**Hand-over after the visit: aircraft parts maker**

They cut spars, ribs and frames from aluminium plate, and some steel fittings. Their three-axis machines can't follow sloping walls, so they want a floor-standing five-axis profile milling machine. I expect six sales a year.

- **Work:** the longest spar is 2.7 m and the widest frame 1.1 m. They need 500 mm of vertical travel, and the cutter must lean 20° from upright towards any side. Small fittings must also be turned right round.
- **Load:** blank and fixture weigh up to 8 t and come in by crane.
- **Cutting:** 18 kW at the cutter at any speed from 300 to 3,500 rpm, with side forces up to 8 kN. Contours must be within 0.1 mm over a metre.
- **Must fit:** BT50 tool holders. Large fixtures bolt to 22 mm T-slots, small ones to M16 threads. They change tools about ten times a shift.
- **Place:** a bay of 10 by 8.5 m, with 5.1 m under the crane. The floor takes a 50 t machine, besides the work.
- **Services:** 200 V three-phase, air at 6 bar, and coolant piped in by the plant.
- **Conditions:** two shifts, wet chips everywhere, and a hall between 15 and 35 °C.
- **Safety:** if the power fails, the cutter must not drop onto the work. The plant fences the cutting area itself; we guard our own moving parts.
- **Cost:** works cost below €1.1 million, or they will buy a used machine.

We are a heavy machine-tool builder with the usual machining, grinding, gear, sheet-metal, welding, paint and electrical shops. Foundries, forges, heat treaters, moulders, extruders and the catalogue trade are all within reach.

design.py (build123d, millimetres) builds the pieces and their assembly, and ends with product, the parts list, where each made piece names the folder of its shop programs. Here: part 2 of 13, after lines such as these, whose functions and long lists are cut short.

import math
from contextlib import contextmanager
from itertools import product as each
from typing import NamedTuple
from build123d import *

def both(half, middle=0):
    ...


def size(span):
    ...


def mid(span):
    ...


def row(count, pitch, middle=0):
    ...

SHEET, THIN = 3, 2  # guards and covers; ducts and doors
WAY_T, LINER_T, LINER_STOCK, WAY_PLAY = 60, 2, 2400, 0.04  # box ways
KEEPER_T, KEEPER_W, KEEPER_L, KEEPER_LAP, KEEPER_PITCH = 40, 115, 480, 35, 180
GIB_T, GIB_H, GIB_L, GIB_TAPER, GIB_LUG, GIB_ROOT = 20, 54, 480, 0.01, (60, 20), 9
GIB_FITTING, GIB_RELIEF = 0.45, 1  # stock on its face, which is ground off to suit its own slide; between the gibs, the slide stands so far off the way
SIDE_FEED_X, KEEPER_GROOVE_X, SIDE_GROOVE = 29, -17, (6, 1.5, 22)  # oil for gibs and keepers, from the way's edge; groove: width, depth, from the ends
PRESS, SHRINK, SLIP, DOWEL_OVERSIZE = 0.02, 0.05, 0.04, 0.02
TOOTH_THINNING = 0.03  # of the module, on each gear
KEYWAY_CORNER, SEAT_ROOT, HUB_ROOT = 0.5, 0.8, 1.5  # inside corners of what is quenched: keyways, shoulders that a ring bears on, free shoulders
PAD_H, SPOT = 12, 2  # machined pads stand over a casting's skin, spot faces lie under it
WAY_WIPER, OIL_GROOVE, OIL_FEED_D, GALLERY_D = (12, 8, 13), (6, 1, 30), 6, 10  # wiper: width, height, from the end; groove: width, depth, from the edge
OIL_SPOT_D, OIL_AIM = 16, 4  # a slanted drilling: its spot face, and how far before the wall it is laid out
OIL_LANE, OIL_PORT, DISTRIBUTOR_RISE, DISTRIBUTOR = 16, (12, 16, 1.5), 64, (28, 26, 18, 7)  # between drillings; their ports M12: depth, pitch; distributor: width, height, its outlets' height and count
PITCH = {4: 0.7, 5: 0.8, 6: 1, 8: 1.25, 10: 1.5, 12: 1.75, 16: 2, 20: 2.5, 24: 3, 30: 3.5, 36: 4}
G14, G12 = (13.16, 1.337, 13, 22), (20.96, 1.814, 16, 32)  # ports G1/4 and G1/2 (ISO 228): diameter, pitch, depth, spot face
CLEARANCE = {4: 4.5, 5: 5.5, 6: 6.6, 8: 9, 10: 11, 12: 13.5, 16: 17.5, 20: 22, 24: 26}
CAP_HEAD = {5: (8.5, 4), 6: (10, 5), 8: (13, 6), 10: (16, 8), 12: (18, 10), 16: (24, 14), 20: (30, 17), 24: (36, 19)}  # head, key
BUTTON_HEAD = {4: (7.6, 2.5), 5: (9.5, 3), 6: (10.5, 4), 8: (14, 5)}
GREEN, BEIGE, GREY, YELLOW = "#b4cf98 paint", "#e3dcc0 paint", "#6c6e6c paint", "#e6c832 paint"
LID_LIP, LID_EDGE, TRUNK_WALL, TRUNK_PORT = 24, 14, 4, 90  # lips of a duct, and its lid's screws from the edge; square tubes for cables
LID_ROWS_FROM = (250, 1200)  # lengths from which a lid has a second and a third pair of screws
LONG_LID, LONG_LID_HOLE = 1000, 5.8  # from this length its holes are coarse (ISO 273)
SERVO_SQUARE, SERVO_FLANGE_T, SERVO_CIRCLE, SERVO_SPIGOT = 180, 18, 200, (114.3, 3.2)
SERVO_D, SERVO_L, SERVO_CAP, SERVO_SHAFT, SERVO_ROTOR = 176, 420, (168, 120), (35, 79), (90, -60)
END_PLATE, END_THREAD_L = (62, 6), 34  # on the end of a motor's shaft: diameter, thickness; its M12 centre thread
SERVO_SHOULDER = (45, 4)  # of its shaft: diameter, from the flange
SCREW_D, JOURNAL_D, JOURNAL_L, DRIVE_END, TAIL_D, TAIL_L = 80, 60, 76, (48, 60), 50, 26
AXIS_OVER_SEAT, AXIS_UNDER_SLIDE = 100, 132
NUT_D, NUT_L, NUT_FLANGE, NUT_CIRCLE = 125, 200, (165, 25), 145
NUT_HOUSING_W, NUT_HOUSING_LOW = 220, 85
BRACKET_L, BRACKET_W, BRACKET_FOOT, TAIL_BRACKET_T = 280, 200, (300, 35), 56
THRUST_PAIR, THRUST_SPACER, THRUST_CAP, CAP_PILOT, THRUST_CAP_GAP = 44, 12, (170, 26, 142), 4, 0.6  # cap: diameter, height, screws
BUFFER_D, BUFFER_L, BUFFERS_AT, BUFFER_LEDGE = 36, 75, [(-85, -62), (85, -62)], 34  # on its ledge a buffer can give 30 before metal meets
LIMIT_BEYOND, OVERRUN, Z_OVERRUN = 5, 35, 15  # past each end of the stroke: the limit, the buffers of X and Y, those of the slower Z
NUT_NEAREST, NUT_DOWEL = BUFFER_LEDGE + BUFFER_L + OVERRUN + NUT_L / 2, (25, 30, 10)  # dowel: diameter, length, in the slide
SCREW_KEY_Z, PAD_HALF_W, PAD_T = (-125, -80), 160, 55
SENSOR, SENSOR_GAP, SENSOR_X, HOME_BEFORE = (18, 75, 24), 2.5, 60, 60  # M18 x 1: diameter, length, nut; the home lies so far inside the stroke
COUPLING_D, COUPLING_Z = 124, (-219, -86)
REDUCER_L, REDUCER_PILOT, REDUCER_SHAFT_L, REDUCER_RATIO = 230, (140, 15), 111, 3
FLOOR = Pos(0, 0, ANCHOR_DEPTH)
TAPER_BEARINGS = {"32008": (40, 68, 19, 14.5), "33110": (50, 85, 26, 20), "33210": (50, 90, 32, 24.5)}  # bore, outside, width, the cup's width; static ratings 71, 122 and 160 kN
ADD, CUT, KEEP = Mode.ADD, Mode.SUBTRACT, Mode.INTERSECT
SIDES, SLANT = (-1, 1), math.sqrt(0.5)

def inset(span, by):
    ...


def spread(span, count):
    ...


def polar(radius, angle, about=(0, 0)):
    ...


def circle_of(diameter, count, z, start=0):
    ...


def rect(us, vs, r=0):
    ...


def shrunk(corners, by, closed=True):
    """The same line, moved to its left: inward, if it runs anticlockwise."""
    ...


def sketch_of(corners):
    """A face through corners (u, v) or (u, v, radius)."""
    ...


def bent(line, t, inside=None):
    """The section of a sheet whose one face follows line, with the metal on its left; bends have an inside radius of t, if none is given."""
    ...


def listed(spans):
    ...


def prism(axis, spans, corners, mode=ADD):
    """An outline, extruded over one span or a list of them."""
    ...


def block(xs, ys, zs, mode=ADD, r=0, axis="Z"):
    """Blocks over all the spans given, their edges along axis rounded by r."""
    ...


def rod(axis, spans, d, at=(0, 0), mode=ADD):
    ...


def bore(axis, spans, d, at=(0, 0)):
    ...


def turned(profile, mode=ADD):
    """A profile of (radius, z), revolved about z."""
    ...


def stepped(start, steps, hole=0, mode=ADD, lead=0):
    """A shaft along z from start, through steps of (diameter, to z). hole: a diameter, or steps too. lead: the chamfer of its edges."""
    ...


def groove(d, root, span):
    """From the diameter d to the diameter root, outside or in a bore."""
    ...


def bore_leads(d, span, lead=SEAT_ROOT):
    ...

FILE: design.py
def pan(corners, depth, t, lips=None, plain=()):
    """One blank, folded up along each edge of an anticlockwise outline; its outer face lies on z = 0, and a negative depth folds it down.
    lips: {edge: width}, folded inward, or outward if negative. plain: edges that stay flat."""
    lips, way, count = lips or {}, math.copysign(1, depth), len(corners)
    points, flanges = [Vector(*c[:2]) for c in corners], []
    runs = [(points[(k + 1) % count] - points[k]).normalized() for k in range(count)]
    floor = [Vector(*p) for p in shrunk(corners, 2 * t)]
    for k in plain:
        out = Vector(runs[k].Y, -runs[k].X)
        floor[k] += runs[k - 1] * (2 * t / runs[k - 1].dot(out))
        floor[(k + 1) % count] += runs[(k + 1) % count] * (2 * t / runs[(k + 1) % count].dot(out))
    extrude(sketch_of([(p.X, p.Y) for p in floor]), amount=t, dir=(0, 0, way))
    for k in (k for k in range(count) if k not in plain):
        run, lip, high, after = runs[k], lips.get(k, 0), abs(depth), (k + 1) % count
        line = [(lip, high if lip > 0 else high - t), (0, high if lip > 0 else high - t)] if lip else [(0, high)]
        plane = Plane(points[k], x_dir=(-run.Y, run.X, 0), z_dir=run)
        start, end = (floor[k] - points[k]).dot(run), (floor[after] - points[k]).dot(run)
        ears = [0 if n in plain else max(t * math.tan(math.radians(run.get_angle(runs[n])) / 2) - 0.2, 0) for n in ((k - 1) % count, after)]
        for section, a, b in ((bent([*line, (0, 0), (3 * t, 0)], t), start, end), (rect((0, t), (2 * t, high - 2 * t * bool(lip))), start - ears[0], end + ears[1])):
            flanges.append(Solid.extrude(plane.offset(a) * sketch_of([(u, way * v, r) for u, v, r in section]), run * (b - a)))
    add(flanges)


def bent_tube(corners, r, d, wall):
    """A tube through corners (x, z)."""
    with BuildLine(Plane.XZ) as path:
        FilletPolyline(*corners, radius=r)
    with BuildSketch(Plane(path.line @ 0, z_dir=path.line % 0)) as section:
        Circle(d / 2)
        Circle(d / 2 - wall, mode=CUT)
    sweep(section.sketch, path.line)


def teeth(module, count, span, only=None, turn=0, mode=ADD, tight=False, shift=0):
    """Spur teeth of 20 degrees about z, the first at turn from +x. only: (teeth, inner radius) of a sector. shift: of the profile, in modules. Cut, they are a spline's bore; a tight one has no play on its shaft."""
    pitch, angle = module * count / 2, math.radians(20)
    base, root, tip = pitch * math.cos(angle), pitch - (1.25 - shift) * module, pitch + (1 + shift) * module
    thinned = TOOTH_THINNING * (mode == ADD or tight)
    if mode == CUT:
        root, tip = pitch - 0.6 * module, pitch + 1.1 * module

    def flank(r, side, at):
        a = math.acos(min(base / r, 1))
        return Vector(*polar(r, at + side * math.degrees((math.pi / 2 + 2 * shift * math.tan(angle) - thinned) / count + math.tan(angle) - angle - math.tan(a) + a)))

    def fillet_at(slope, side, at):
        """What the hob's rounded tip leaves in the root."""
        corner, deep, slope = 0.2 * module, (1.05 - shift) * module, math.radians(slope)
        off = (math.pi / 4 + thinned / 2) * module - (deep + shift * module) * math.tan(angle) - corner / math.cos(angle)
        u, v = deep * math.tan(slope) + corner * math.sin(slope), pitch - deep - corner * math.cos(slope)
        return Vector(*polar(math.hypot(u, v), at + side * math.degrees(math.pi / count - math.atan2(u, v) - (off - deep * math.tan(slope)) / pitch)))

    def foot(side, at):
        return fillet_at(0, side, at) if mode == ADD else flank(root, side, at)

    low, edges = max(base, fillet_at(70, 1, 0).length if mode == ADD else root), []
    places = row(only[0], 360 / count) if only else [turn + 360 * k / count for k in range(count)]
    for at in places:
        for side in SIDES:
            edges.append(Edge.make_spline([flank(low + (tip - low) * f, side, at) for f in (0, 0.1, 0.3, 0.6, 1)]))
            if low > root:
                edges.append(Edge.make_spline([foot(side, at), *(fillet_at(slope, side, at) for slope in (30, 55) if mode == ADD), flank(low, side, at)]))
        edges.append(Edge.make_three_point_arc(flank(tip, -1, at), polar(tip, at), flank(tip, 1, at)))
        if not only or at != places[-1]:
            edges.append(Edge.make_three_point_arc(foot(1, at), polar(root, at + 180 / count), foot(-1, at + 360 / count)))
    if only:
        first, last = foot(-1, places[0]), foot(1, places[-1])
        ends = [p * (only[1] / root) for p in (first, last)]
        edges += [Edge.make_line(first, ends[0]), Edge.make_three_point_arc(ends[0], (only[1], 0), ends[1]), Edge.make_line(ends[1], last)]
    extrude(Plane.XY.offset(span[0]) * Face(Wire(edges)), amount=size(span), dir=(0, 0, 1), mode=mode)


def tooth_leads(module, count, span):
    """Bevels the ends of teeth that slide into mesh."""
    tip = module * (count / 2 + 1)
    for z, way in zip(span, (1, -1)):
        turned([(tip - 1.5 * module, z), (tip + 1.5 * module, z), (tip + 1.5 * module, z + way * module)], CUT)


KEYS = {35: (10, 3, 5), 48: (14, 3.5, 5.5), 70: (20, 4.5, 7.5), 80: (12, 3, 5)}  # DIN 6885, by the shaft: width, height over it, depth in it; the hollow 80 takes a small one


def keyway_of(d):
    """In a hub: its width, and its floor from the axis."""
    return KEYS[d][0] + PRESS, d / 2 + KEYS[d][1] + 0.3


def keyway(d, span):
    width, floor = keyway_of(d)
    block((0, floor), both(width / 2), span, CUT, KEYWAY_CORNER)


def keyed_bore(d, span, play=0):
    bore("Z", span, d + play)
    keyway(d, span)


def key_of(d, span, mode=ADD, corner=KEYWAY_CORNER):
    """The key of a shaft along z, or its tight seat. corner: the radius round its floor."""
    width, proud, deep = KEYS[d]
    width -= PRESS * (mode == CUT)
    with BuildPart(mode=Mode.PRIVATE) as key:
        block((d / 2 - deep, d / 2 + proud), both(width / 2), span, ADD, width / 2, "X")
        if corner:
            fillet(key.faces().sort_by(Axis.X)[0].edges(), corner)
    add(key.part, mode=mode)


CIRCLIPS = {48: (1.75, 45.5, 5), 50: (2, 47, 5.1), 80: (2.5, 76.5, 7.4)}  # DIN 471, by the shaft: thickness, groove, width


def circlip_groove(d, z, way=1):
    """For a ring that bears on z, and lies to the side way."""
    thick, root, _ = CIRCLIPS[d]
    groove(d + 1, root, sorted((z, z + way * (thick + 0.15))))


def o_ring_groove(d, cord, z):
    """In a piston for the bore d; the cord is squeezed by 15%."""
    groove(d + 1, d - 1.7 * cord, both(0.6 * cord, z))


# ---- The record of what goes where: places, screws, joins, bodies and the order of assembly
UP, DOWN, RIGHT, LEFT, FAR, NEAR = (0, 0, 1), (0, 0, -1), (1, 0, 0), (-1, 0, 0), (0, 1, 0), (0, -1, 0)
HERE = Location()
PIECES, PLACES, BODIES, JOINS, FIXINGS, ORDER = {}, {}, {"frame": []}, [], [], []
SEATS, POCKETS, DRILLED = [], [], {}  # holes and pockets that fitted parts ask of a piece; all holes of each piece that has been built
BENCHES = [{"steps": ORDER, "has": set(), "waiting": []}]


class Screws(NamedTuple):
    """Screws or dowels that hold a piece: the points where their heads bear and the way the heads face, in that piece's frame."""
    into: str | tuple
    kind: str
    d: int
    length: int
    grip: float
    points: list
    way: tuple = UP
    sunk: float = 0
    reach: float = 5
    sideways: tuple = ()  # the way out of a box, once it is free
    hole: float = 0  # if it is wider than the usual clearance

    def seats(self):
        return [Plane(p, z_dir=self.way).location for p in self.points]

    def takers(self):
        return {self.into} if isinstance(self.into, str) else set(self.into)


class Drilling(NamedTuple):
    at: tuple
    way: tuple  # into the metal
    d: float
    depth: float
    pitch: float = 0  # if it is tapped
    finish: str = ""  # "reamed", or "flat" for a counterbore or spot face


def holes(points, way, d, depth, finish=""):
    return [Drilling(at, way, d, depth, 0, finish) for at in listed(points)]


def tapped(points, way, d, depth, pitch=None):
    return [Drilling(at, way, d, depth, pitch or PITCH[d]) for at in listed(points)]


def port(at, way, sort, passage=None, spot=SPOT):
    """A pipe thread under a spot face. passage: the diameter and depth of the drilling behind it."""
    d, pitch, deep, face = sort
    seat = tuple(Vector(at) + Vector(way) * spot)
    return holes(at, way, face, spot, "flat") * bool(spot) + tapped(seat, way, d, deep + 3 * pitch, pitch) + (holes(at, way, *passage) if passage else [])


def facing(origin, z_dir, x_dir):
    return Plane(origin, x_dir=x_dir, z_dir=z_dir).location


def point(place, *xyz):
    return [round(v, 3) for v in (place * Pos(*xyz)).position]


def heading(place, way):
    return [round(v, 6) + 0.0 for v in (place * Pos(*way)).position - place.position]


def made(material, finish, **more):
    return {"material": material, "finish": finish, **more}


def bought(name, material=None, finish=None, grams=None, **more):
    return {k: v for k, v in {"bought": name, "material": material, "finish": finish, "grams": grams, **more}.items() if v is not None}


def thread(d, pitch, zs, male=False, at=(0, 0)):
    return {"male": male, "d": d, "pitch": pitch, "from": [*at[:2], zs[0]], "to": [*at[:2], zs[1]]}


def last(name, back=0):
    return f"{name}-{len(PLACES[name]) - back}"


def enter(name, kind, body, place):
    PIECES.setdefault(name, kind if "bought" in kind else {"folder": name.lower().replace(" ", "_"), **kind})
    PLACES.setdefault(name, []).append(place)
    BODIES.setdefault(body, []).append(last(name))
    return last(name)


def put(names, step):
    """A step of the order, then the screws that can now be driven."""
    bench = BENCHES[-1]
    bench["steps"].append(step)
    bench["has"] |= set(names)
    bench["steps"] += [screws for takers, screws in bench["waiting"] if takers & bench["has"]]
    bench["waiting"] = [w for w in bench["waiting"] if not w[0] & bench["has"]]


def dowel_pin(d, length):
    return bought(f"hardened steel dowel pin {d} x {length}, {DOWEL_OVERSIZE} oversize", "hardened steel, 60 HRC", "ground steel")


def fasten(name, body, place, screws):
    for group in listed(screws):
        FIXINGS.append((name, place, group))
        sizes = f"{group.d}x{group.length}"
        if group.kind == "Dowel":
            copies = [enter(f"Dowel pin {sizes}", dowel_pin(group.d, group.length), body, place * seat * Pos(0, 0, -group.length)) for seat in group.seats()]
            JOINS.extend([copy, last(name), "press"] for copy in copies)
        else:
            kind = bought({"Cap": "ISO4762 M", "Button": "ISO7380 M", "Set": "ISO4026 M"}[group.kind] + sizes)
            copies = [enter(f"{group.kind} screw M{sizes}", kind, body, place * seat) for seat in group.seats()]
        way, travel = heading(place, group.way), group.length + group.sunk + group.reach
        move = {"path": [[travel * v for v in way], heading(place, group.sideways)]} if group.sideways else {"from": way, "travel": travel}
        BENCHES[-1]["waiting"] += [(group.takers(), {"put": [copy], **move}) for copy in copies]


def fit(name, kind, body, places, way=UP, travel=100, screws=None, join=None, unit=()):
    """Fits copies of a piece. way: where it comes from, in its own frame. join: (copy, how). unit: the other parts (name, kind, body) of a bought unit."""
    for place in listed(places):
        copies = [enter(*part, place) for part in ((name, kind, body), *unit)]
        JOINS.extend([copies[0], *j] for j in listed(join or []))
        fasten(name, body, place, screws or [])
        put([name], {"put": copies, "from": heading(place, way), "travel": travel})


@contextmanager
def aside(group, way, travel, nudge=None):
    """What is fitted inside is built on a bench, and then goes in as one. nudge: its last moves, from its place outward."""
    BENCHES.append({"steps": [], "has": set(), "waiting": []})
    yield
    bench = BENCHES.pop()
    BENCHES[-1]["steps"].append({"group": group, "steps": bench["steps"]})
    BENCHES[-1]["waiting"] += bench["waiting"]
    move = {"path": [*nudge, [travel * v for v in way]]} if nudge else {"from": list(way), "travel": travel}
    put(bench["has"], {"put": [f"@{group}"], **move})


def seen_from(name, place):
    """A place in the machine, in the frame of the piece of that name."""
    return PLACES[name][0].inverse() * place


def dowels(into, d, points, thick, way=UP):
    """Through a piece of that thickness, from points on its outer face."""
    length = {10: 30, 16: 60}[d]
    grip = min(thick, 0.6 * length)
    return Screws(into, "Dowel", d, length, grip, [tuple(Vector(p) - Vector(way) * (thick - grip)) for p in points], way, thick - grip)


def set_screw(shaft, d, length, shaft_d, hub_d, z):
    """In a hub, square to its key."""
    return Screws(shaft, "Set", d, length, length, [(0, shaft_d / 2 + length, z)], FAR, (hub_d - shaft_d) / 2 - length)


def holes_for(group):
    """About a screw's seat: the holes in the piece that it holds, and those in the piece that takes it."""
    top, mouth, inside = (0, 0, group.sunk), (0, 0, -group.grip), group.length - group.grip
    if group.kind == "Set":
        return tapped(top, DOWN, group.d, group.sunk + group.length + 2), []
    if group.kind == "Dowel":
        return holes(top, DOWN, group.d, group.sunk + group.grip, "reamed"), holes(mouth, DOWN, group.d, inside + 3, "reamed")
    recess = holes(top, DOWN, CAP_HEAD[group.d][0] + 2, group.sunk, "flat") if group.sunk else []
    return recess + holes((0, 0, 0), DOWN, group.hole or CLEARANCE[group.d], group.grip), tapped(mouth, DOWN, group.d, inside + 3.5 * PITCH[group.d])


def pockets_of(name):
    """(place, outline, depth) in the piece's frame; each is cut from its place's z = 0 downward."""
    return [(seen_from(name, place), corners, depth) for taker, place, corners, depth in POCKETS if taker == name]


def drilled(piece, name, *more):
    """The piece with the holes and pockets of all that is fitted to it, and with more holes of its own."""
    room, found = piece.part.bounding_box(optimal=False), [(HERE, hole) for group in more for hole in group]
    asked = [(place, wanted) for taker, place, wanted in SEATS if taker == name]
    for held, place, group in FIXINGS:
        if held == name:
            found += each(group.seats(), holes_for(group)[0])
        if name in group.takers():
            asked += [(place * seat, holes_for(group)[1]) for seat in group.seats()]
    for own, (place, wanted) in each(PLACES[name], asked):
        seat = own.inverse() * place
        found += [(seat, hole) for hole in wanted if all(lo - 1 <= v <= hi + 1 for lo, v, hi in zip(room.min, point(seat, *hole.at), room.max))]
    placed = [hole._replace(at=tuple(point(seat, *hole.at)), way=tuple(heading(seat, hole.way))) for seat, hole in found]
    DRILLED[name] = list({(hole.d, *(round(v, 1) for v in hole.at)): hole for hole in placed}.values())
    for place, corners, depth in pockets_of(name):
        extrude(place * sketch_of(corners), amount=depth, dir=heading(place, DOWN), mode=CUT)
    if placed:
        add([Solid.make_cylinder(hole.d / 2, hole.depth, Plane(hole.at, z_dir=hole.way)) for hole in DRILLED[name]], mode=CUT)
    return piece.part


# ---- Materials and finishes
CASTING, BARE_IRON = made("cast iron GJL-300", GREEN), made("cast iron GJL-300", "cast iron")
PANEL, WELDED, RAILING = made("steel DC01", GREEN), made("mild steel S235", GREEN), made("mild steel S235", YELLOW)
COVER, STEEL = made("steel DC01", "#6f6a66 steel"), made("steel C45", "steel")
GEAR, SHAFT = made("case-hardening steel 20MnCr5", "ground steel"), made("alloy steel 42CrMo4", "ground steel")
LINER = made("PTFE slideway liner", "#3f6f68 plastic")
ALUMINIUM = made("aluminium 6061-T6", "aluminium")
G12_STUD, G14_STUD = ([thread(*sort[:2], (-12, 0), True)] for sort in (G12, G14))


JOINTS, COUPLES, STOPS, FOLLOWERS, SPRINGS, MOTORS = [], [], [], [], [], {}


def turns(body, on, place, name=None, **more):
    """A hinge about the z axis of place."""
    JOINTS.append({"name": name or body, "type": "hinge", "on": on, "moves": body, "at": point(FLOOR * place, 0, 0, 0), "axis": heading(place, UP), **more})


def slides(name, body, on, at, axis, stroke):
    JOINTS.append({"name": name, "type": "slide", "on": on, "moves": body, "at": point(FLOOR, *at), "axis": list(axis), "range": list(stroke)})


def follows(joint, drive, ratio, *between, **more):
    COUPLES.append({"follows": joint, "drive": drive, "ratio": ratio, "between": list(between), **more})


# ---- Standard parts
def make_cap_screw(d, length):
    head, key = CAP_HEAD[d]
    with BuildPart() as screw:
        turned([(0, -length), (d / 2 - 0.6, -length), (d / 2, 0.6 - length), (d / 2, 0), (head / 2, 0), (head / 2, 0.9 * d), (head / 2 - 0.1 * d, d), (0, d)])
        prism("Z", (0.45 * d, d), [p[:2] for p in circle_of(key / math.cos(math.pi / 6), 6, 0)], CUT)
    return screw.part


def make_button_screw(d, length):
    head, key = BUTTON_HEAD[d]
    with BuildPart() as screw:
        turned([(0, -length), (d / 2, -length), (d / 2, 0), (head / 2, 0), (head / 2, 0.08 * d), (0.45 * head, 0.22 * d), (0.21 * head, 0.55 * d), (0, 0.55 * d)])
        prism("Z", (0.2 * d, d), [p[:2] for p in circle_of(key / math.cos(math.pi / 6), 6, 0)], CUT)
    return screw.part


HEX_NUT = (20, 30, 18)  # ISO 4032: thread, across flats, height


def make_hex_nut():
    d, flats, high = HEX_NUT
    with BuildPart() as nut:
        with BuildSketch():
            RegularPolygon(flats / 2, 6, major_radius=False)
            Circle(d / 2, mode=CUT)
        extrude(amount=high)
    return nut.part


def make_key(d, length):
    with BuildPart() as key:
        key_of(d, both(length / 2))
    return key.part


def fit_key(d, length, body, place, shaft):
    sizes = f"{KEYS[d][0]}x{KEYS[d][1] + KEYS[d][2]:g}x{length}"
    fit(f"Key {sizes}", bought(f"parallel key DIN 6885 A {sizes}", "steel C45", "steel"), body, place, RIGHT, 20, join=(shaft, "press"))


def make_set_screw(d, length):
    with BuildPart() as screw:
        turned([(0, -length), (d / 2 - 0.6, -length), (d / 2, 0.6 - length), (d / 2, 0), (0, 0)])
        prism("Z", (-d / 2, 0), [p[:2] for p in circle_of(d / 2 / math.cos(math.pi / 6), 6, 0)], CUT)
    return screw.part


def make_ring(hole, outside, high, lead=0):
    with BuildPart() as ring:
        stepped(0, [(outside, high)], hole, lead=lead)
    return ring.part


def make_circlip(d):
    thick, root, width = CIRCLIPS[d]
    eyes = [polar(root / 2 + 0.65 * width, angle) for angle in both(700 / root, 180)]
    with BuildPart() as ring:
        rod("Z", (0, thick), root + 1.6 * width, (0.2 * width, 0))
        rod("Z", (0, thick), 1.4 * width, eyes)
        bore("Z", (0, thick), root)
        bore("Z", (0, thick), 2.5, eyes)
        block((-d, 0), both(2), (0, thick), CUT)
    return ring.part


def fit_circlip(d, body, place, travel=30):
    thick, root, _ = CIRCLIPS[d]
    fit(f"Circlip {d}", bought(f"shaft circlip DIN 471 {d} x {thick}, groove {root}", "spring steel", "blackened steel", flexible=True), body, place, travel=travel)


def make_shaft_seal(d, outside, width):
    """Its open side faces the oil at +z; the garter spring is a bead on the lip."""
    r, room = d / 2, (outside - d) / 2
    case = [(0.93, 0), (1, 0.1), (1, 0.9), (0.93, 1), (0.76, 1), (0.72, 0.95), (0.72, 0.28)]
    lip = [(0.3, 0.28), (0.25, 0.42), (0.3, 0.56), (0.41, 0.62), (0.41, 0.7), (0.3, 0.76), (0.36, 0.8), (0.36, 0.88), (0.3, 0.95), (0.23, 0.95), (0, 0.72), (0.205, 0.28), (0.22, 0)]
    with BuildPart() as seal:
        turned([(r + a * room, b * width) for a, b in case] + [(r + a * width, b * width) for a, b in lip])
    return seal.part


def fit_seal(sizes, body, place, housing, way=DOWN, travel=40):
    sold = bought("rotary shaft seal {} x {} x {}, type A, FKM".format(*sizes), "rubber FKM", "black rubber")
    fit(f"Shaft seal {sizes[0]}", sold, body, place, way, travel, join=(housing, "press"))


def make_o_ring(d, cord):
    """As it lies in the groove of a piston for the bore d."""
    with BuildPart() as ring:
        Torus(d / 2 - 0.425 * cord, cord / 2)
    return ring.part


def fit_o_ring(d, cord, body, place, travel):
    fit(f"O-ring {d}x{cord}", bought(f"ORING {d - 1.85 * cord:g}x{cord}", "rubber NBR"), body, place, travel=travel)


def make_sensor(d, length, flats, nut_z):
    """Its face is z = 0 and looks to +z; the lock nut is drawn where it is set."""
    with BuildPart() as sensor:
        stepped(-length, [(0.66 * d, -0.85 * length), (d, 0)])
        prism("Z", nut_z, [p[:2] for p in circle_of(flats / math.cos(math.pi / 6), 6, 0)])
    return sensor.part


def nut_behind(wall):
    return (wall - 4, wall)


def fit_sensor(name, sizes, body, place, into, wall, way, sort="flush"):
    """wall: the span, along the sensor, of the piece that it is screwed through."""
    d, length, _ = sizes
    SEATS.append((into, place, tapped((0, 0, wall[way == UP]), DOWN if way == UP else UP, d, size(wall), 1)))
    sold = bought(f"inductive sensor M{d} x {length}, {sort}, PNP 24 V, with lock nut", "brass, nickel plated", "nickel", 3 * d, threads=[thread(d, 1, (-0.85 * length, 0), True)])
    fit(name, sold, body, place, way, length + 5)


def make_plug(head):
    """G1/2, with its sealing ring. head: steps over the seat."""
    with BuildPart() as plug:
        stepped(-14, [(G12[0], 0), *head], lead=0.6)
        prism("Z", (head[-1][1] - 4, head[-1][1]), [p[:2] for p in circle_of(11.5, 6, 0)], CUT)
    return plug.part


def make_sight_glass():
    with BuildPart() as glass:
        stepped(-12, [(G12[0], 0), (26, 2)])
        prism("Z", (2, 9), [p[:2] for p in circle_of(30, 6, 0)])
        bore("Z", [(-12, 3), (7, 9)], 15)
    return glass.part


OIL_PLUGS = {"Breather": ("filler and breather plug G1/2 with sealing ring", "brass", "brass"), "Sight glass": ("oil sight glass G1/2 with sealing ring", "aluminium and glass", "blackened steel"),
             "Drain plug": ("magnetic drain plug G1/2 with sealing ring", "mild steel S235", "zinc steel")}


def fit_plug(name, body, place, into, wall):
    """place: on the skin of a gear case."""
    SEATS.append((into, place, holes((0, 0, 0), DOWN, G12[3], SPOT, "flat") + tapped((0, 0, -SPOT), DOWN, G12[0], wall - SPOT, G12[1])))
    fit(name, bought(*OIL_PLUGS[name], threads=[thread(*G12[:2], (-12, 0), True)]), body, place * Pos(0, 0, -SPOT), travel=20)


def fit_on_casting(name, sold, body, places, into):
    SEATS.extend((into, place, tapped((0, 0, 0), DOWN, 8, 19)) for place in listed(places))
    fit(name, bought(*sold, threads=[thread(8, PITCH[8], (-14, 0), True)]), body, places, travel=18)


def make_oil_distributor():
    """On a stud; each outlet, at -y, has a metering piston of its own."""
    width, high, z, outlets = DISTRIBUTOR
    with BuildPart() as distributor:
        block(both(outlets * OIL_LANE / 2 + 2), both(width / 2), (0, high), r=2)
        stepped(-14, [(8, 0), (12, high + 8)])
        rod("Y", (-width, 0), 12, [(x, z) for x in row(outlets, OIL_LANE)])
        bore("Y", (-width, -width / 2), 4, [(x, z) for x in row(outlets, OIL_LANE)])
        bore("Z", (high, high + 8), 6)
    return distributor.part


def make_gland(d):
    """Snaps into a hole d in a duct's wall, whose outside is z = 0; its cap nut grips the conduit."""
    with BuildPart() as gland:
        turned([(d / 2 - 2, -9), (d / 2 - 1, -9), (d / 2 + 0.5, -THIN - 0.1), (d / 2 - 0.15, -THIN - 0.1), (d / 2 - 0.15, 0), (d / 2 + 3, 0), (d / 2 + 3, 0.8 * d), (d / 2 + 1.5, 0.9 * d), (d / 2, 0.9 * d), (d / 2, 2), (d / 2 - 2, 2)])
        prism("Z", [(2, 8), (0.35 * d, 0.7 * d)], [p[:2] for p in circle_of((d + 7) / math.cos(math.pi / 6), 6, 0)])
        bore("Z", (2, d), d)
    return gland.part


def make_hose_tail(hose):
    """G1/2, with the ferrule that is crimped on the hose."""
    with BuildPart() as fitting:
        stepped(-12, [(G12[0], 0), (26, 14), (hose + 7, 52)], [(12, 16), (hose, 52)], lead=0.8)
        prism("Z", (2, 12), [p[:2] for p in circle_of(34.6, 6, 0)])
        bore("Z", (2, 12), 12)
    return fitting.part


def make_lock_nut(hole, outside, high):
    with BuildPart() as nut:
        stepped(0, [(hole + 12, 1), (outside, high)], hole)
        with PolarLocations(outside / 2, 4):  # for the hook spanner
            Box(7, 8, 3 * high, mode=CUT)
    return nut.part


def lock_nut(d, high):
    return bought(f"slotted lock nut M{d} x 2 with radial locking", "alloy steel 42CrMo4", "blackened steel", threads=[thread(d, 2, (0, high))])


BALL_BEARINGS = {"61816": (80, 100, 10), "6207": (35, 72, 17), "6210": (50, 90, 20)}
ANGULAR_BEARINGS = {  # bore, outside, width, corner, ball, what follows the size in its name, grams of the outer and the inner ring
    "7016": (80, 125, 22, 1.1, 13.05, "15 deg, P4", 387, 473),
    "7020": (100, 150, 24, 1.5, 14.5, "15 deg, P4", 585, 715),
    "7024": (120, 180, 28, 2, 17.4, "15 deg, P4", 945, 1155),
    "7212": (60, 110, 22, 1.5, 14.52, "40 deg", 374, 457),
}
MATCHED_SETS = {  # what is sold; where each bearing lies in it, and whether its back is turned to +z
    "7020": ("matched set of three, TBT, with spacers", ((0, True), (24, True), (78, False))),
    "7024": ("matched pair, DT", ((0, True), (28, True))),
    "7212": ("matched pair, DB", ((0, True), (22, False))),
}


def make_outer_ring(number):
    hole, outside, width, *more = (BALL_BEARINGS | ANGULAR_BEARINGS)[number]
    mean = (hole + outside) / 4
    with BuildPart() as ring:
        if more:  # a high shoulder at the back, relieved at the front
            corner, ball = more[:2]
            with BuildSketch(Plane.XZ):
                Polygon((mean + 0.2 * ball, 0), (outside / 2, 0), (outside / 2, width), (mean + 0.47 * ball, width), (mean + 0.47 * ball, width / 2), (mean + 0.2 * ball, width / 2), align=None)
                with Locations((mean, width / 2)):
                    RegularPolygon(ball / 2 + 0.03, 8, mode=CUT)
            revolve(axis=Axis.Z)
            chamfer(ring.edges().filter_by(GeomType.CIRCLE).group_by(SortBy.RADIUS)[-1], corner)
        else:
            stepped(0, [(outside, width)], hole + 0.32 * (outside - hole) + 0.1)
            stepped(0.4 * width, [(2 * mean, 0.6 * width)], hole + 0.32 * (outside - hole) - 2.9)  # the balls as a ring
            bore("Z", [(0, 0.3), (width - 0.3, width)], outside - 0.32 * (outside - hole))  # seals
    return ring.part


def make_inner_ring(number):
    hole, outside, width, *more = (BALL_BEARINGS | ANGULAR_BEARINGS)[number]
    mean = (hole + outside) / 4
    with BuildPart() as ring:
        if more:  # with its cage, and the balls as a ring
            corner, ball = more[:2]
            with BuildSketch(Plane.XZ):
                Polygon((hole / 2, 0), (mean - 0.3 * ball, 0), (mean - 0.3 * ball, width), (hole / 2, width), align=None)
                with Locations((mean, width / 2)):
                    Rectangle(0.24 * ball, 0.86 * width)
                    RegularPolygon(ball / 2, 8)
            revolve(axis=Axis.Z)
            chamfer(ring.edges().filter_by(GeomType.CIRCLE).group_by(SortBy.RADIUS)[0], corner)
        else:
            land = hole + 0.32 * (outside - hole)
            stepped(0, [(land, 0.4 * width - 0.02), (land - 3, 0.6 * width + 0.02), (land, width)], hole)
            bore_leads(hole, (0, width), 1)
    return ring.part


def make_matched_rings(number, make_one, spacer=()):
    """The inner or the outer rings of a set. spacer: its bore and diameter."""
    width, rows, one = ANGULAR_BEARINGS[number][2], MATCHED_SETS[number][1], make_one(number)
    with BuildPart() as rings:
        add([Pos(0, 0, z + width * flip) * Rot(180 * flip, 0, 0) * one for z, flip in rows])
        if spacer:
            stepped(rows[-2][0] + width, [(spacer[1], rows[-1][0])], spacer[0], lead=0.5)
    return rings.part


def raceway_of(number):
    """Both ends (radius, z) of a cup's track; the cup's back is z = 0."""
    hole, outside, _, cup = TAPER_BEARINGS[number]
    return [(outside / 2 - share * (outside - hole), z) for share, z in ((0.2, 0), (0.06, cup))]


def make_bearing_cup(number):
    _, outside, _, width = TAPER_BEARINGS[number]
    with BuildPart() as cup:
        turned([(outside / 2 - 1, 0), (outside / 2, 1), (outside / 2, width), *raceway_of(number)[::-1]])
    return cup.part


def make_bearing_cone(number):
    """Its rollers are drawn as a ring."""
    (hole, _, width, _), (small, large) = TAPER_BEARINGS[number], (Vector(r - 0.03, z) for r, z in raceway_of(number))
    first, rib = small + (large - small) * 0.1, hole / 2 + 7
    with BuildPart() as cone:
        turned([(hole / 2, 1), (hole / 2 + 1, 0), (hole / 2 + 4, 0), (hole / 2 + 4, first.Y), (first.X, first.Y), (large.X, large.Y), (rib, width - 2), (rib, width), (hole / 2 + 1, width), (hole / 2, width - 1)])
    return cone.part


def fit_bearing(number, housing, shaft, place, way=UP, travel=100, on=None, seat=None, flip=False):
    """A bearing on z = 0 of place, between two bodies; pressed on a shaft, or into a seat. flip turns its back to +z."""
    hole, outside, width, *more = (BALL_BEARINGS | ANGULAR_BEARINGS | TAPER_BEARINGS)[number]
    outer = inner = bought(f"BEARING {number}") if len(number) == 4 else bought(f"thin deep-groove ball bearing {number}, {hole} x {outside} x {width}", "bearing steel 100Cr6", "ground steel")
    if number in TAPER_BEARINGS:
        outer = inner = bought(f"tapered roller bearing {number}, {hole} x {outside} x {width}", "bearing steel 100Cr6", "ground steel")
    elif more:
        sort, rows = MATCHED_SETS.get(number, ("single", [0]))
        sold = f"angular contact bearing {number}, {hole} x {outside} x {width}, {more[2]}, {sort}"
        outer, inner = bought(sold, "bearing steel 100Cr6", "ground steel", len(rows) * more[3]), bought(sold, "bearing steel 100Cr6 ring and rolling elements, cage", "ground steel", len(rows) * more[4])
    if flip:
        place, way = place * Pos(0, 0, width) * Rot(180, 0, 0), tuple(-v for v in way)
    fit(f"Bearing {number} inner", inner, shaft, place, way, travel, join=on and (on, "press"), unit=[(f"Bearing {number} outer", outer, housing)])
    if seat:
        JOINS.append([last(f"Bearing {number} outer"), seat, "press"])


# ---- Pieces that several modules share
def make_keeper():
    """Reaches under a way. x = 0 is the way's edge, z = 0 its seat on the slide. Two slanted drillings lead oil from the groove in its seat to the one in its lap."""
    (width, deep, end), xs = SIDE_GROOVE, (KEEPER_GROOVE_X, SIDE_FEED_X)
    drillings = [holes((x - way * width / 2, 0, -width / 2), (way * SLANT, 0, SLANT), 4, (size(xs) + width) * SLANT + 2) for x, way in zip(xs, (1, -1))]
    with BuildPart() as keeper:
        block((-KEEPER_LAP, KEEPER_W - KEEPER_LAP), both(KEEPER_L / 2), (0, KEEPER_T))
        block((-KEEPER_LAP, 2), both(KEEPER_L / 2), (0, WAY_PLAY), CUT)
        block([both(width / 2, x) for x in xs], both(KEEPER_L / 2 - end), (0, deep), CUT, width / 2)
        return drilled(keeper, "Keeper", *drillings)


def keeper_screws(slide):
    return Screws(slide, "Cap", 20, 60, KEEPER_T - 21, [(50, y, KEEPER_T - 21) for y in row(3, KEEPER_PITCH)], sunk=21)


GIB_TIP = GIB_T - GIB_TAPER * GIB_L
GIB_SIDE = [(WAY_PLAY, -GIB_LUG[1]), (GIB_LUG[0], -GIB_LUG[1]), (GIB_LUG[0], 0), (GIB_T, 0, GIB_ROOT), (GIB_TIP, GIB_L), (WAY_PLAY, GIB_L)]
GIB_SEAT_L = GIB_L + 15
GIB_SEAT = [(GIB_T, 0, GIB_ROOT + 1), (GIB_T - GIB_TAPER * GIB_SEAT_L, GIB_SEAT_L, 10)]  # the ends of its tapered wall in the slide


def make_gib():
    """Taper 1 in 100. x = 0 is the way's edge; the face is fitted to the slide, and the lug is ground to set the play, and screwed to the slide's end at z = 0. Oil passes from its back to its face."""
    width, deep, end = SIDE_GROOVE
    with BuildPart() as gib:
        prism("Y", both(GIB_H / 2), GIB_SIDE)
        block([(0, deep), (GIB_TIP - deep, GIB_T)], both(width / 2), (end, GIB_L - end), CUT, width / 2, "X")
        return drilled(gib, "Gib", holes([(0, 0, z) for z in row(2, GIB_L / 2, GIB_L / 2)], RIGHT, 4, GIB_T))


def way_channel(ways):
    """Across a slide's underside: the first wall guides, and at the second only the gibs bear."""
    return (-ways[1] - WAY_PLAY, ways[1] + GIB_RELIEF)


def gib_screw(slide):
    return Screws(slide, "Cap", 12, 45, GIB_LUG[1], [(42, 0, -GIB_LUG[1])], DOWN)


def liner_of(guide):
    """Its width, its length and the places of its feed holes."""
    return size(guide.ways) - 4, min(guide.length - 50, LINER_STOCK), [y + OIL_LANE for y in guide.galleries]

def oil_groove_of(guide):
    """A zigzag through the feed holes."""
    width, length, _ = liner_of(guide)
    turns = 2 * int((length - 2 * OIL_GROOVE[2]) / guide.groove_step / 2 + 0.5)
    return [(SIDES[k % 2] * (width / 2 - OIL_GROOVE[2]), y) for k, y in enumerate(row(turns, guide.groove_step, OIL_LANE))]


def make_liner(guide):
    """It slides on its face z = 0."""
    (width, length, feeds), path = liner_of(guide), oil_groove_of(guide)
    with BuildPart() as liner:
        block(both(width / 2), both(length / 2), (0, LINER_T))
        with BuildSketch():
            for start, end in zip(path, path[1:]):
                SlotCenterPoint((0, mid((start[1], end[1]))), end, OIL_GROOVE[0])
        extrude(amount=OIL_GROOVE[1], mode=CUT)
        bore("Z", (0, LINER_T), OIL_FEED_D + 2, [(0, y) for y in feeds])
    return liner.part


def make_way_wiper(ways):
    """Its lip runs on z = 0 and points to +y."""
    (width, high, _), xs = WAY_WIPER, both(size(ways) / 2 - 2)
    with BuildPart() as wiper:
        block(xs, both(width / 2), (LINER_T, high), r=width / 2)
        prism("X", inset(xs, width / 2), [(-3, LINER_T), (3, 0), (5, 0), (3, LINER_T)])
    return wiper.part


DISTRIBUTORS = []  # each copy, with the lanes that it feeds


def oil_ways(guide, y):
    """One row of drillings. By its lane: where each turns down from the cross drilling (x), and where it comes out (x, z)."""
    edge, ways = guide.ways[1], {side: (side * mid(guide.ways), side * mid(guide.ways), LINER_T) for side in SIDES}
    if y == guide.galleries[0]:
        ways[0] = (0, 0, guide.nut_seat)
    for side, lane, wall in zip(SIDES, (2, 3), (edge, edge + mid((GIB_T, GIB_TIP)))) if y else ():
        ways[lane] = (side * (edge + SIDE_FEED_X), side * (edge + SIDE_FEED_X), -WAY_T)  # keeper
        ways[-lane] = (side * (wall + 40), side * (wall - OIL_AIM), -WAY_T / 2 - 8)  # guiding side, or gib
    return ways


def oil_feed(outlet, rise):
    """Up to a cross drilling. A slanted one starts on a spot face that is square to it."""
    way = rise.normalized()
    if not way.X:
        return holes(tuple(outlet), UP, OIL_FEED_D, rise.length)
    deep = math.ceil((OIL_AIM + SPOT + way.Z * (OIL_FEED_D / 2 + 1)) / abs(way.X))
    spot = holes(tuple(outlet - way * OIL_SPOT_D), tuple(way), OIL_SPOT_D, OIL_SPOT_D + deep, "flat")
    return spot + holes(tuple(outlet + way * deep), tuple(way), OIL_FEED_D, rise.length - deep)


def fit_liners(axis, guide, body, place):
    """Liners and wipers. Each liner, guiding side, gib and keeper, and the ball nut, has its own drilling and its own outlet of a distributor."""
    width, xs, slide = liner_of(guide)[0], both(mid(guide.ways)), f"{guide.slide}-1"
    fit(f"{axis} way liner", LINER, body, [place * Pos(x, 0, 0) * Rot(0, 0, 180 * (x < 0)) for x in xs], DOWN, join=(slide, "glue"))
    for x, turn in each(xs, (0, 180)):
        at = place * Rot(0, 0, turn) * Pos(x, guide.length / 2 - WAY_WIPER[2], 0)
        POCKETS.append((guide.slide, at * Rot(180, 0, 0), rect(both(width / 2), both(WAY_WIPER[0] / 2), WAY_WIPER[0] / 2), WAY_WIPER[1]))
        fit(f"Way wiper {width}", bought(f"polyurethane way wiper for a groove, 12 x 8 x {width}", "rubber PU", "#c98a2b rubber"), body, at, DOWN, join=(slide, "glue"))
    for y in guide.galleries:
        ways = oil_ways(guide, y)
        for lane, (turn, x, z) in ways.items():
            inlet, rise = (guide.half, y + lane * OIL_LANE, guide.gallery_z), Vector(turn - x, 0, guide.gallery_z - z)
            feed = oil_feed(Vector(x, inlet[1], z), rise)
            SEATS.append((guide.slide, place, tapped(inlet, LEFT, *OIL_PORT) + holes(inlet, LEFT, GALLERY_D, guide.half - turn + 8) + feed))
        sold = (f"way oil piston distributor on stud M8, {DISTRIBUTOR[3]} outlets of 0.3 cm3 a stroke, with unions M12 for tube 4 and plugs for spare outlets", "brass", "brass")
        fit_on_casting("Oil distributor", sold, body, place * facing((guide.half, y, guide.gallery_z + DISTRIBUTOR_RISE), RIGHT, FAR), guide.slide)
        DISTRIBUTORS.append((last("Oil distributor"), sorted(ways)))
    SEATS.append((guide.slide, place, holes((0, guide.galleries[0], guide.nut_seat), UP, NUT_DOWEL[0], NUT_DOWEL[2] + 1, "flat")))


def fit_gibs(guide, body, place):
    """A taper gib from each end, and four keepers. The gibs' seats and the guiding wall opposite are scraped."""
    edge, end = guide.ways[1], guide.length / 2 - GIB_LUG[1] - 13
    lug = GIB_LUG[0] + 12
    seat = [(-30, -50), (lug, -50), (lug, 0, 10), *GIB_SEAT, (-30, GIB_SEAT_L)]
    for side in SIDES:
        POCKETS.append((guide.slide, place * facing((edge, side * end, -WAY_T), DOWN, RIGHT), [(u, side * v, *r) for u, v, *r in seat], WAY_T))
        fit("Gib", BARE_IRON, body, place * facing((edge, side * end, -WAY_T / 2), (0, -side, 0), RIGHT), DOWN, GIB_L + 120, gib_screw(guide.slide))
        fit("Keeper", BARE_IRON, body, [place * facing((side * edge, y, -WAY_T), DOWN, (side, 0, 0)) for y in both((guide.length - KEEPER_L) / 2 - 30)], RIGHT, 150, keeper_screws(guide.slide))


def make_plate(name, width, height, t, r=0):
    """A flat cover, its back on z = 0."""
    with BuildPart() as plate:
        block(both(width / 2), both(height / 2), (0, t), r=r)
        return drilled(plate, name)


def plate_screws(into, width, height, t, edge=LID_EDGE, rows=2, d=6, length=12):
    ys = spread(both(height / 2 - max(edge, 20)), rows) if rows > 1 else [0]
    return Screws(into, "Button", d, length, t, [(x, y, t) for x in both(width / 2 - edge) for y in ys])


def make_duct(name, width, height, depth, plain=(), ports=(), hooded=False):
    """A folded trough, its back on z = 0, with lips along its sides for a lid. ports: (axis, span, diameter, centres) of cable holes.
    A hooded one is too deep to fold on all four sides; its lid closes the end at +y."""
    with BuildPart() as duct:
        pan(rect(both(width / 2), both(height / 2)), depth - THIN, THIN, {1: LID_LIP, 3: LID_LIP}, (2,) if hooded else plain)
        if hooded:
            block(both(width / 2), (height / 2 - THIN, height / 2), (depth - 3 * THIN, depth), CUT)
        for port in ports:
            bore(*port)
        return drilled(duct, name)


def make_hooded_lid(name, width, height, depth):
    with BuildPart() as lid:
        prism("X", both(width / 2), bent([(-height / 2, 0), (height / 2, 0), (height / 2, THIN - depth)], THIN))
        return drilled(lid, name)


def make_trunk(name, width, length, ports=()):
    """Square tube along z, from 0."""
    with BuildPart() as trunk:
        block(both(width / 2), both(width / 2), (0, length), r=2 * TRUNK_WALL)
        block(both(width / 2 - TRUNK_WALL), both(width / 2 - TRUNK_WALL), (0, length), CUT, TRUNK_WALL)
        return drilled(trunk, name, *(holes((x * width / 2, y * width / 2, z), (-x, -y, 0), TRUNK_PORT, TRUNK_WALL + 1, "flat") for x, y, z in ports))


def fit_lid(name, body, place, sizes, rows=0):
    width, height, depth = sizes
    rows = rows or 1 + sum(height > least for least in LID_ROWS_FROM)
    screws = plate_screws(name, width, height, THIN, rows=rows, d=5, length=10)._replace(hole=LONG_LID_HOLE * (max(width, height) > LONG_LID))
    fit(f"{name} lid", PANEL, body, place * Pos(0, 0, depth - THIN), UP, 30, screws)


def fit_duct(name, body, place, sizes, screws=None, join=None, way=UP):
    fit(name, PANEL, body, place, way, 60, screws, join)
    fit_lid(name, body, place, sizes)


def back_screws(into, xs, ys):
    return Screws(into, "Button", 8, 16, THIN, [(x, y, THIN) for x in xs for y in ys])


# ---- Servo motor and feed drive
def make_servo_housing():
    with BuildPart() as housing:
        block(both(SERVO_SQUARE / 2), both(SERVO_SQUARE / 2), (-SERVO_FLANGE_T, 0), r=16)
        stepped(-SERVO_L, [(SERVO_D, 40 - SERVO_L), (SERVO_D - 4, -70), (SERVO_D, -SERVO_FLANGE_T), SERVO_SPIGOT])
        block(both(45), (0, SERVO_D / 2 + 32), (50 - SERVO_L, 130 - SERVO_L), r=8, axis="Y")  # terminal box
        stepped(-300, [(SERVO_ROTOR[0] + 1, SERVO_ROTOR[1] + 0.1), (SERVO_SHOULDER[0] + 0.1, SERVO_SPIGOT[1])], mode=CUT)
        return drilled(housing, "Servo housing")


def make_servo_cap():
    """Covers the encoder and the brake."""
    d, high = SERVO_CAP
    with BuildPart() as cap:
        turned([(0, -SERVO_L - high), (d / 2 - 3, -SERVO_L - high, 14), (d / 2, -SERVO_L), (0, -SERVO_L)])
        rod("Y", (0, d / 2 + 30), 34, (0, -SERVO_L - high / 2))  # encoder plug
    return cap.part


def make_servo_shaft():
    with BuildPart() as shaft:
        stepped(-299.9, [SERVO_ROTOR, SERVO_SHOULDER, SERVO_SHAFT])
        key_of(SERVO_SHAFT[0], (20, SERVO_SHAFT[1] - 3))
        bore("Z", (SERVO_SHAFT[1] - END_THREAD_L, SERVO_SHAFT[1]), 12)
    return shaft.part


def fit_servo(body, rotor, place, into, plugs=0):
    """Its keyed shaft slides into what it drives. plugs: the turn of its plugs from +y of place."""
    sold, case = "round-frame servo motor, 180 flange, 38 N m, 2000 rpm, 200 V, with encoder and 24 V brake", place * Rot(0, 0, plugs)
    parts = [enter("Servo housing", bought(sold, "steel and copper", "#23252b paint", 35900), body, case),
             enter("Servo shaft", bought(sold, "steel C45", "steel", 13000, threads=[thread(12, PITCH[12], (SERVO_SHAFT[1], SERVO_SHAFT[1] - END_THREAD_L))]), rotor, place),
             enter("Servo cap", bought(sold, "aluminium", "#e8b820 paint", 3000), body, case)]
    fasten("Servo housing", body, case, Screws(into, "Cap", 12, 35, SERVO_FLANGE_T, circle_of(SERVO_CIRCLE, 4, -SERVO_FLANGE_T, 45), DOWN))
    put([], {"put": parts, "from": heading(place, DOWN), "travel": 120})
    return parts[:2]


def make_ball_screw(length, wheel=0):
    """wheel: the width of a gear on its drive end."""
    end = -JOURNAL_L - DRIVE_END[1]
    with BuildPart() as screw:
        stepped(end, [(DRIVE_END[0] + PRESS, -JOURNAL_L), (JOURNAL_D, -THRUST_PAIR), (JOURNAL_D + PRESS, 0), (SCREW_D, length), (TAIL_D + PRESS, length + TAIL_L + 4)], lead=1)
        key_of(DRIVE_END[0], SCREW_KEY_Z, CUT)
        circlip_groove(TAIL_D, length + BALL_BEARINGS["6210"][2])
        if wheel:
            circlip_groove(DRIVE_END[0], -JOURNAL_L - wheel, -1)
    return screw.part


def make_ball_nut(name):
    """A preloaded double nut, about the middle of its body."""
    with BuildPart() as nut:
        stepped(-NUT_L / 2 - NUT_FLANGE[1], [(NUT_FLANGE[0], -NUT_L / 2), (NUT_D - SLIP, NUT_L / 2)], SCREW_D)
        return drilled(nut, name)


def nut_housing_outline():
    half = NUT_HOUSING_W / 2
    return [(-half, -NUT_HOUSING_LOW, 15), (half, -NUT_HOUSING_LOW, 15), (half, AXIS_UNDER_SLIDE), (-half, AXIS_UNDER_SLIDE)]


def make_nut_housing():
    seat = (0, AXIS_UNDER_SLIDE, 0)
    with BuildPart() as housing:
        prism("Z", both(NUT_L / 2), nut_housing_outline())
        bore("Z", both(NUT_L / 2), NUT_D)
        return drilled(housing, "Nut housing", holes(seat, NEAR, NUT_DOWEL[0] - 2 * PRESS, NUT_DOWEL[1] - NUT_DOWEL[2], "flat"), holes(seat, NEAR, OIL_FEED_D + 2, AXIS_UNDER_SLIDE - NUT_D / 2 + 1))


def make_nut_dowel():
    """Takes the thrust from the nut's housing to the slide, and leads oil to the nut."""
    with BuildPart() as dowel:
        stepped(0, [(NUT_DOWEL[0] - PRESS, NUT_DOWEL[1])], lead=1)
        return drilled(dowel, "Nut dowel", holes((0, 0, NUT_DOWEL[1]), DOWN, OIL_FEED_D, NUT_DOWEL[1]))


NUT_HOUSING_SCREWS = list(each(both(80), both(60)))  # across, along


THRUST_SEAL = (SCREW_D, 100, 10)


def make_thrust_cap():
    """Its flange stands clear of the housing, so that the spigot clamps the outer rings even if they are 0.3 under width; its screws take 60 N m."""
    d, high, _ = THRUST_CAP
    with BuildPart() as cap:
        stepped(0, [(ANGULAR_BEARINGS["7212"][1] - SLIP, CAP_PILOT + THRUST_CAP_GAP), (d, high)], [(THRUST_SEAL[1], CAP_PILOT + THRUST_SEAL[2]), (SCREW_D + 2, high)], lead=0.5)
        return drilled(cap, "Thrust cap")


def make_thrust_spacer():
    return make_ring(JOURNAL_D + SLIP, 75, THRUST_SPACER, 0.5)


def thrust_seat():
    """The bore for a screw's fixed bearings."""
    return [(96, -THRUST_PAIR), (ANGULAR_BEARINGS["7212"][1], CAP_PILOT)]


def cast_drive_bracket():
    zs, foot = (-BRACKET_L, CAP_PILOT), BRACKET_FOOT[1] + SPOT - AXIS_OVER_SEAT
    side = [(BRACKET_FOOT[0] / 2, -AXIS_OVER_SEAT), (BRACKET_FOOT[0] / 2, foot, 5), (BRACKET_W / 2, foot, 5), (BRACKET_W / 2, BRACKET_W / 2, 12)]
    prism("Z", zs, side + [(-u, *rest) for u, *rest in side[::-1]])
    block(both(NUT_HOUSING_W / 2), (-AXIS_OVER_SEAT, BUFFERS_AT[0][1] + 22), (CAP_PILOT, BUFFER_LEDGE))
    stepped(-BRACKET_L, [(REDUCER_PILOT[0], -THRUST_PAIR - THRUST_SPACER), *thrust_seat(), (THRUST_CAP[0] + 2, BUFFER_LEDGE)], mode=CUT)
    block(both(45), (0, BRACKET_W), COUPLING_Z, CUT, 20, "Y")  # to tighten the coupling, and for a sling


def make_drive_bracket():
    with BuildPart() as bracket:
        cast_drive_bracket()
        return drilled(bracket, "Drive bracket")


TAIL_BRACKET_Z = both(TAIL_BRACKET_T / 2, TAIL_L / 2)


def tail_bracket_outline():
    foot = BRACKET_FOOT[1] - AXIS_OVER_SEAT
    side = [(BRACKET_FOOT[0] / 2, -AXIS_OVER_SEAT), (BRACKET_FOOT[0] / 2, foot), (95, foot, 11), (95, 75, 70)]
    return side + [(-u, *rest) for u, *rest in side[::-1]]


def make_tail_bracket():
    """The bearing floats in it as the screw warms."""
    with BuildPart() as bracket:
        prism("Z", TAIL_BRACKET_Z, tail_bracket_outline())
        bore("Z", TAIL_BRACKET_Z, BALL_BEARINGS["6210"][1])
        return drilled(bracket, "Tail bracket", holes([(*at, TAIL_BRACKET_Z[1]) for at in BUFFERS_AT], DOWN, 8.5, TAIL_BRACKET_T - 21))


def foot_screws(into, zs, sunk=0):
    return Screws(into, "Cap", 20, 60, BRACKET_FOOT[1], [(x, BRACKET_FOOT[1] - AXIS_OVER_SEAT, z) for x in both(122) for z in zs], FAR, sunk)


def feed_pads(name, axis, length):
    """The spans of the pads under a feed's brackets and sensors, along the piece of that name."""
    place, along = seen_from(name, PLACES[f"{axis} ball screw"][0]), 2 if axis == "Z" else 1
    return [tuple(sorted(point(place, 0, 0, z)[along] for z in span)) for span in ((-BRACKET_L - 10, 240), (length - 160, length + 60))]


def make_coupling():
    with BuildPart() as coupling:
        stepped(COUPLING_Z[0], [(COUPLING_D, COUPLING_Z[0] + 48), (COUPLING_D - 14, COUPLING_Z[1] - 48), (COUPLING_D, COUPLING_Z[1])])
        keyed_bore(DRIVE_END[0], COUPLING_Z)
    return coupling.part


def make_reducer_housing():
    with BuildPart() as housing:
        block(both(SERVO_SQUARE / 2), both(SERVO_SQUARE / 2), [(-SERVO_FLANGE_T, 0), (-REDUCER_L, 25 - REDUCER_L)], r=16)
        stepped(-REDUCER_L, [(170, 0), (REDUCER_PILOT[0] - SLIP, REDUCER_PILOT[1])])
        stepped(-REDUCER_L, [(SERVO_SPIGOT[0], 5 - REDUCER_L), (70.1, -170.1), (90.1, -149.9), (70.1, -60), (DRIVE_END[0] + 0.1, REDUCER_PILOT[1])], mode=CUT)
        return drilled(housing, "Reducer housing")


def make_reducer_shaft():
    with BuildPart() as shaft:
        stepped(-135, [(70, -60.1), (DRIVE_END[0] + PRESS, REDUCER_SHAFT_L)])
        bore("Z", (-135, -100), 30.4)
        key_of(DRIVE_END[0], (REDUCER_SHAFT_L - 55, REDUCER_SHAFT_L - 5))
    return shaft.part


def make_reducer_hub():
    with BuildPart() as hub:
        stepped(10 - REDUCER_L, [(70, -170), (90, -150), (70, -135.2), (30, -100.2)])
        keyed_bore(SERVO_SHAFT[0], (-REDUCER_L, SERVO_SHAFT[1] + 2 - REDUCER_L), PRESS)
    return hub.part


def make_buffer():
    with BuildPart() as buffer:
        turned([(0, -16), (5, -16), (5, 0), (BUFFER_D / 2, 0), (BUFFER_D / 2, BUFFER_L, 4), (0, BUFFER_L)])
    return buffer.part


def fit_buffers(body, place, z, way, into):
    """The end stops, which the nut's housing meets."""
    seats = [place * facing((*at, z), (0, 0, way), RIGHT) for at in BUFFERS_AT]
    SEATS.extend((into, seat, tapped((0, 0, 0), DOWN, 10, 22)) for seat in seats)
    fit("Buffer", bought(f"polyurethane end buffer {BUFFER_D} x {BUFFER_L} with stud M10", "rubber PU", "#c98a2b rubber", 120, threads=[thread(10, 1.5, (-16, 0), True)]), body, seats, travel=20)


SENSOR_PROUD = AXIS_OVER_SEAT - NUT_HOUSING_LOW - SENSOR_GAP


def fit_travel_sensors(body, place, ends, into, wall):
    """Two limits and a home, under the nut's housing. ends: where its faces stand at the ends of the stroke."""
    for x, z in ((SENSOR_X, ends[0] - LIMIT_BEYOND), (SENSOR_X, ends[1] + LIMIT_BEYOND), (-SENSOR_X, ends[0] + HOME_BEFORE)):
        fit_sensor("Travel sensor", SENSOR, body, place * facing((x, SENSOR_PROUD - AXIS_OVER_SEAT, z), FAR, RIGHT), into, (-SENSOR_PROUD - wall, -SENSOR_PROUD), UP)


def fit_ball_screw(axis, length, lead, fixed, slide, seat, place, nut_at):
    """The screw with its nut, the nut's housing and the bearings."""
    rotor, sold = f"{axis} screw", f"ground ball screw 80 x {lead}, thread {length}, with preloaded double nut"
    threads = [thread(SCREW_D, lead, (THRUST_CAP[1] + 5, length), True), thread(JOURNAL_D, 2, (-JOURNAL_L, -THRUST_PAIR - THRUST_SPACER + 2), True)]
    nut_place, nut_z = place * Pos(0, 0, nut_at), (-NUT_L / 2 - NUT_FLANGE[1], NUT_L / 2)
    screw = enter(f"{axis} ball screw", bought(sold, "bearing steel", "bright steel", 36 * length + 3000, threads=threads), rotor, place)
    nut = enter(f"{axis} ball nut", bought(sold, "bearing steel", "grey steel", 13500, threads=[thread(SCREW_D, lead, nut_z)]), slide, nut_place)
    fasten(f"{axis} ball nut", slide, nut_place, Screws("Nut housing", "Cap", 12, 45, NUT_FLANGE[1], circle_of(NUT_CIRCLE, 6, nut_z[0]), DOWN))
    put([], {"put": [screw, nut]})
    fit("Nut housing", BARE_IRON, slide, nut_place, UP, length - nut_at + 200)
    fit("Nut dowel", STEEL, slide, nut_place * facing((0, AXIS_UNDER_SLIDE + NUT_DOWEL[2] - NUT_DOWEL[1], 0), FAR, RIGHT), join=(last("Nut housing"), "press"))
    with aside(f"{axis} sealed cap", heading(place, DOWN), 200):
        fit("Thrust cap", STEEL, fixed, place, screws=Screws(("Drive bracket", "Z gear case"), "Cap", 16, 50, THRUST_CAP[1] - CAP_PILOT, circle_of(THRUST_CAP[2], 4, THRUST_CAP[1]), reach=170))
        fit_seal(THRUST_SEAL, fixed, place * facing((0, 0, CAP_PILOT + THRUST_SEAL[2]), DOWN, RIGHT), last("Thrust cap"), UP)
    fit_bearing("7212", fixed, rotor, place * Pos(0, 0, -THRUST_PAIR), DOWN, 200, on=screw)
    fit("Thrust spacer", STEEL, rotor, place * Pos(0, 0, -THRUST_PAIR - THRUST_SPACER), DOWN)
    fit("Lock nut M60", lock_nut(60, 16), rotor, place * Pos(0, 0, -THRUST_PAIR - THRUST_SPACER - 16), DOWN)
    fit_bearing("6210", fixed, rotor, place * Pos(0, 0, length), on=screw)
    fit_circlip(TAIL_D, rotor, place * Pos(0, 0, length + BALL_BEARINGS["6210"][2]))
    fit_key(DRIVE_END[0], size(SCREW_KEY_Z), rotor, place * Pos(0, 0, mid(SCREW_KEY_Z)), screw)
    fit("Tail bracket", BARE_IRON, fixed, place * Pos(0, 0, length), screws=foot_screws(seat, [TAIL_L / 2]))
    fit_buffers(fixed, place, length + TAIL_BRACKET_Z[0], -1, "Tail bracket")
    return screw
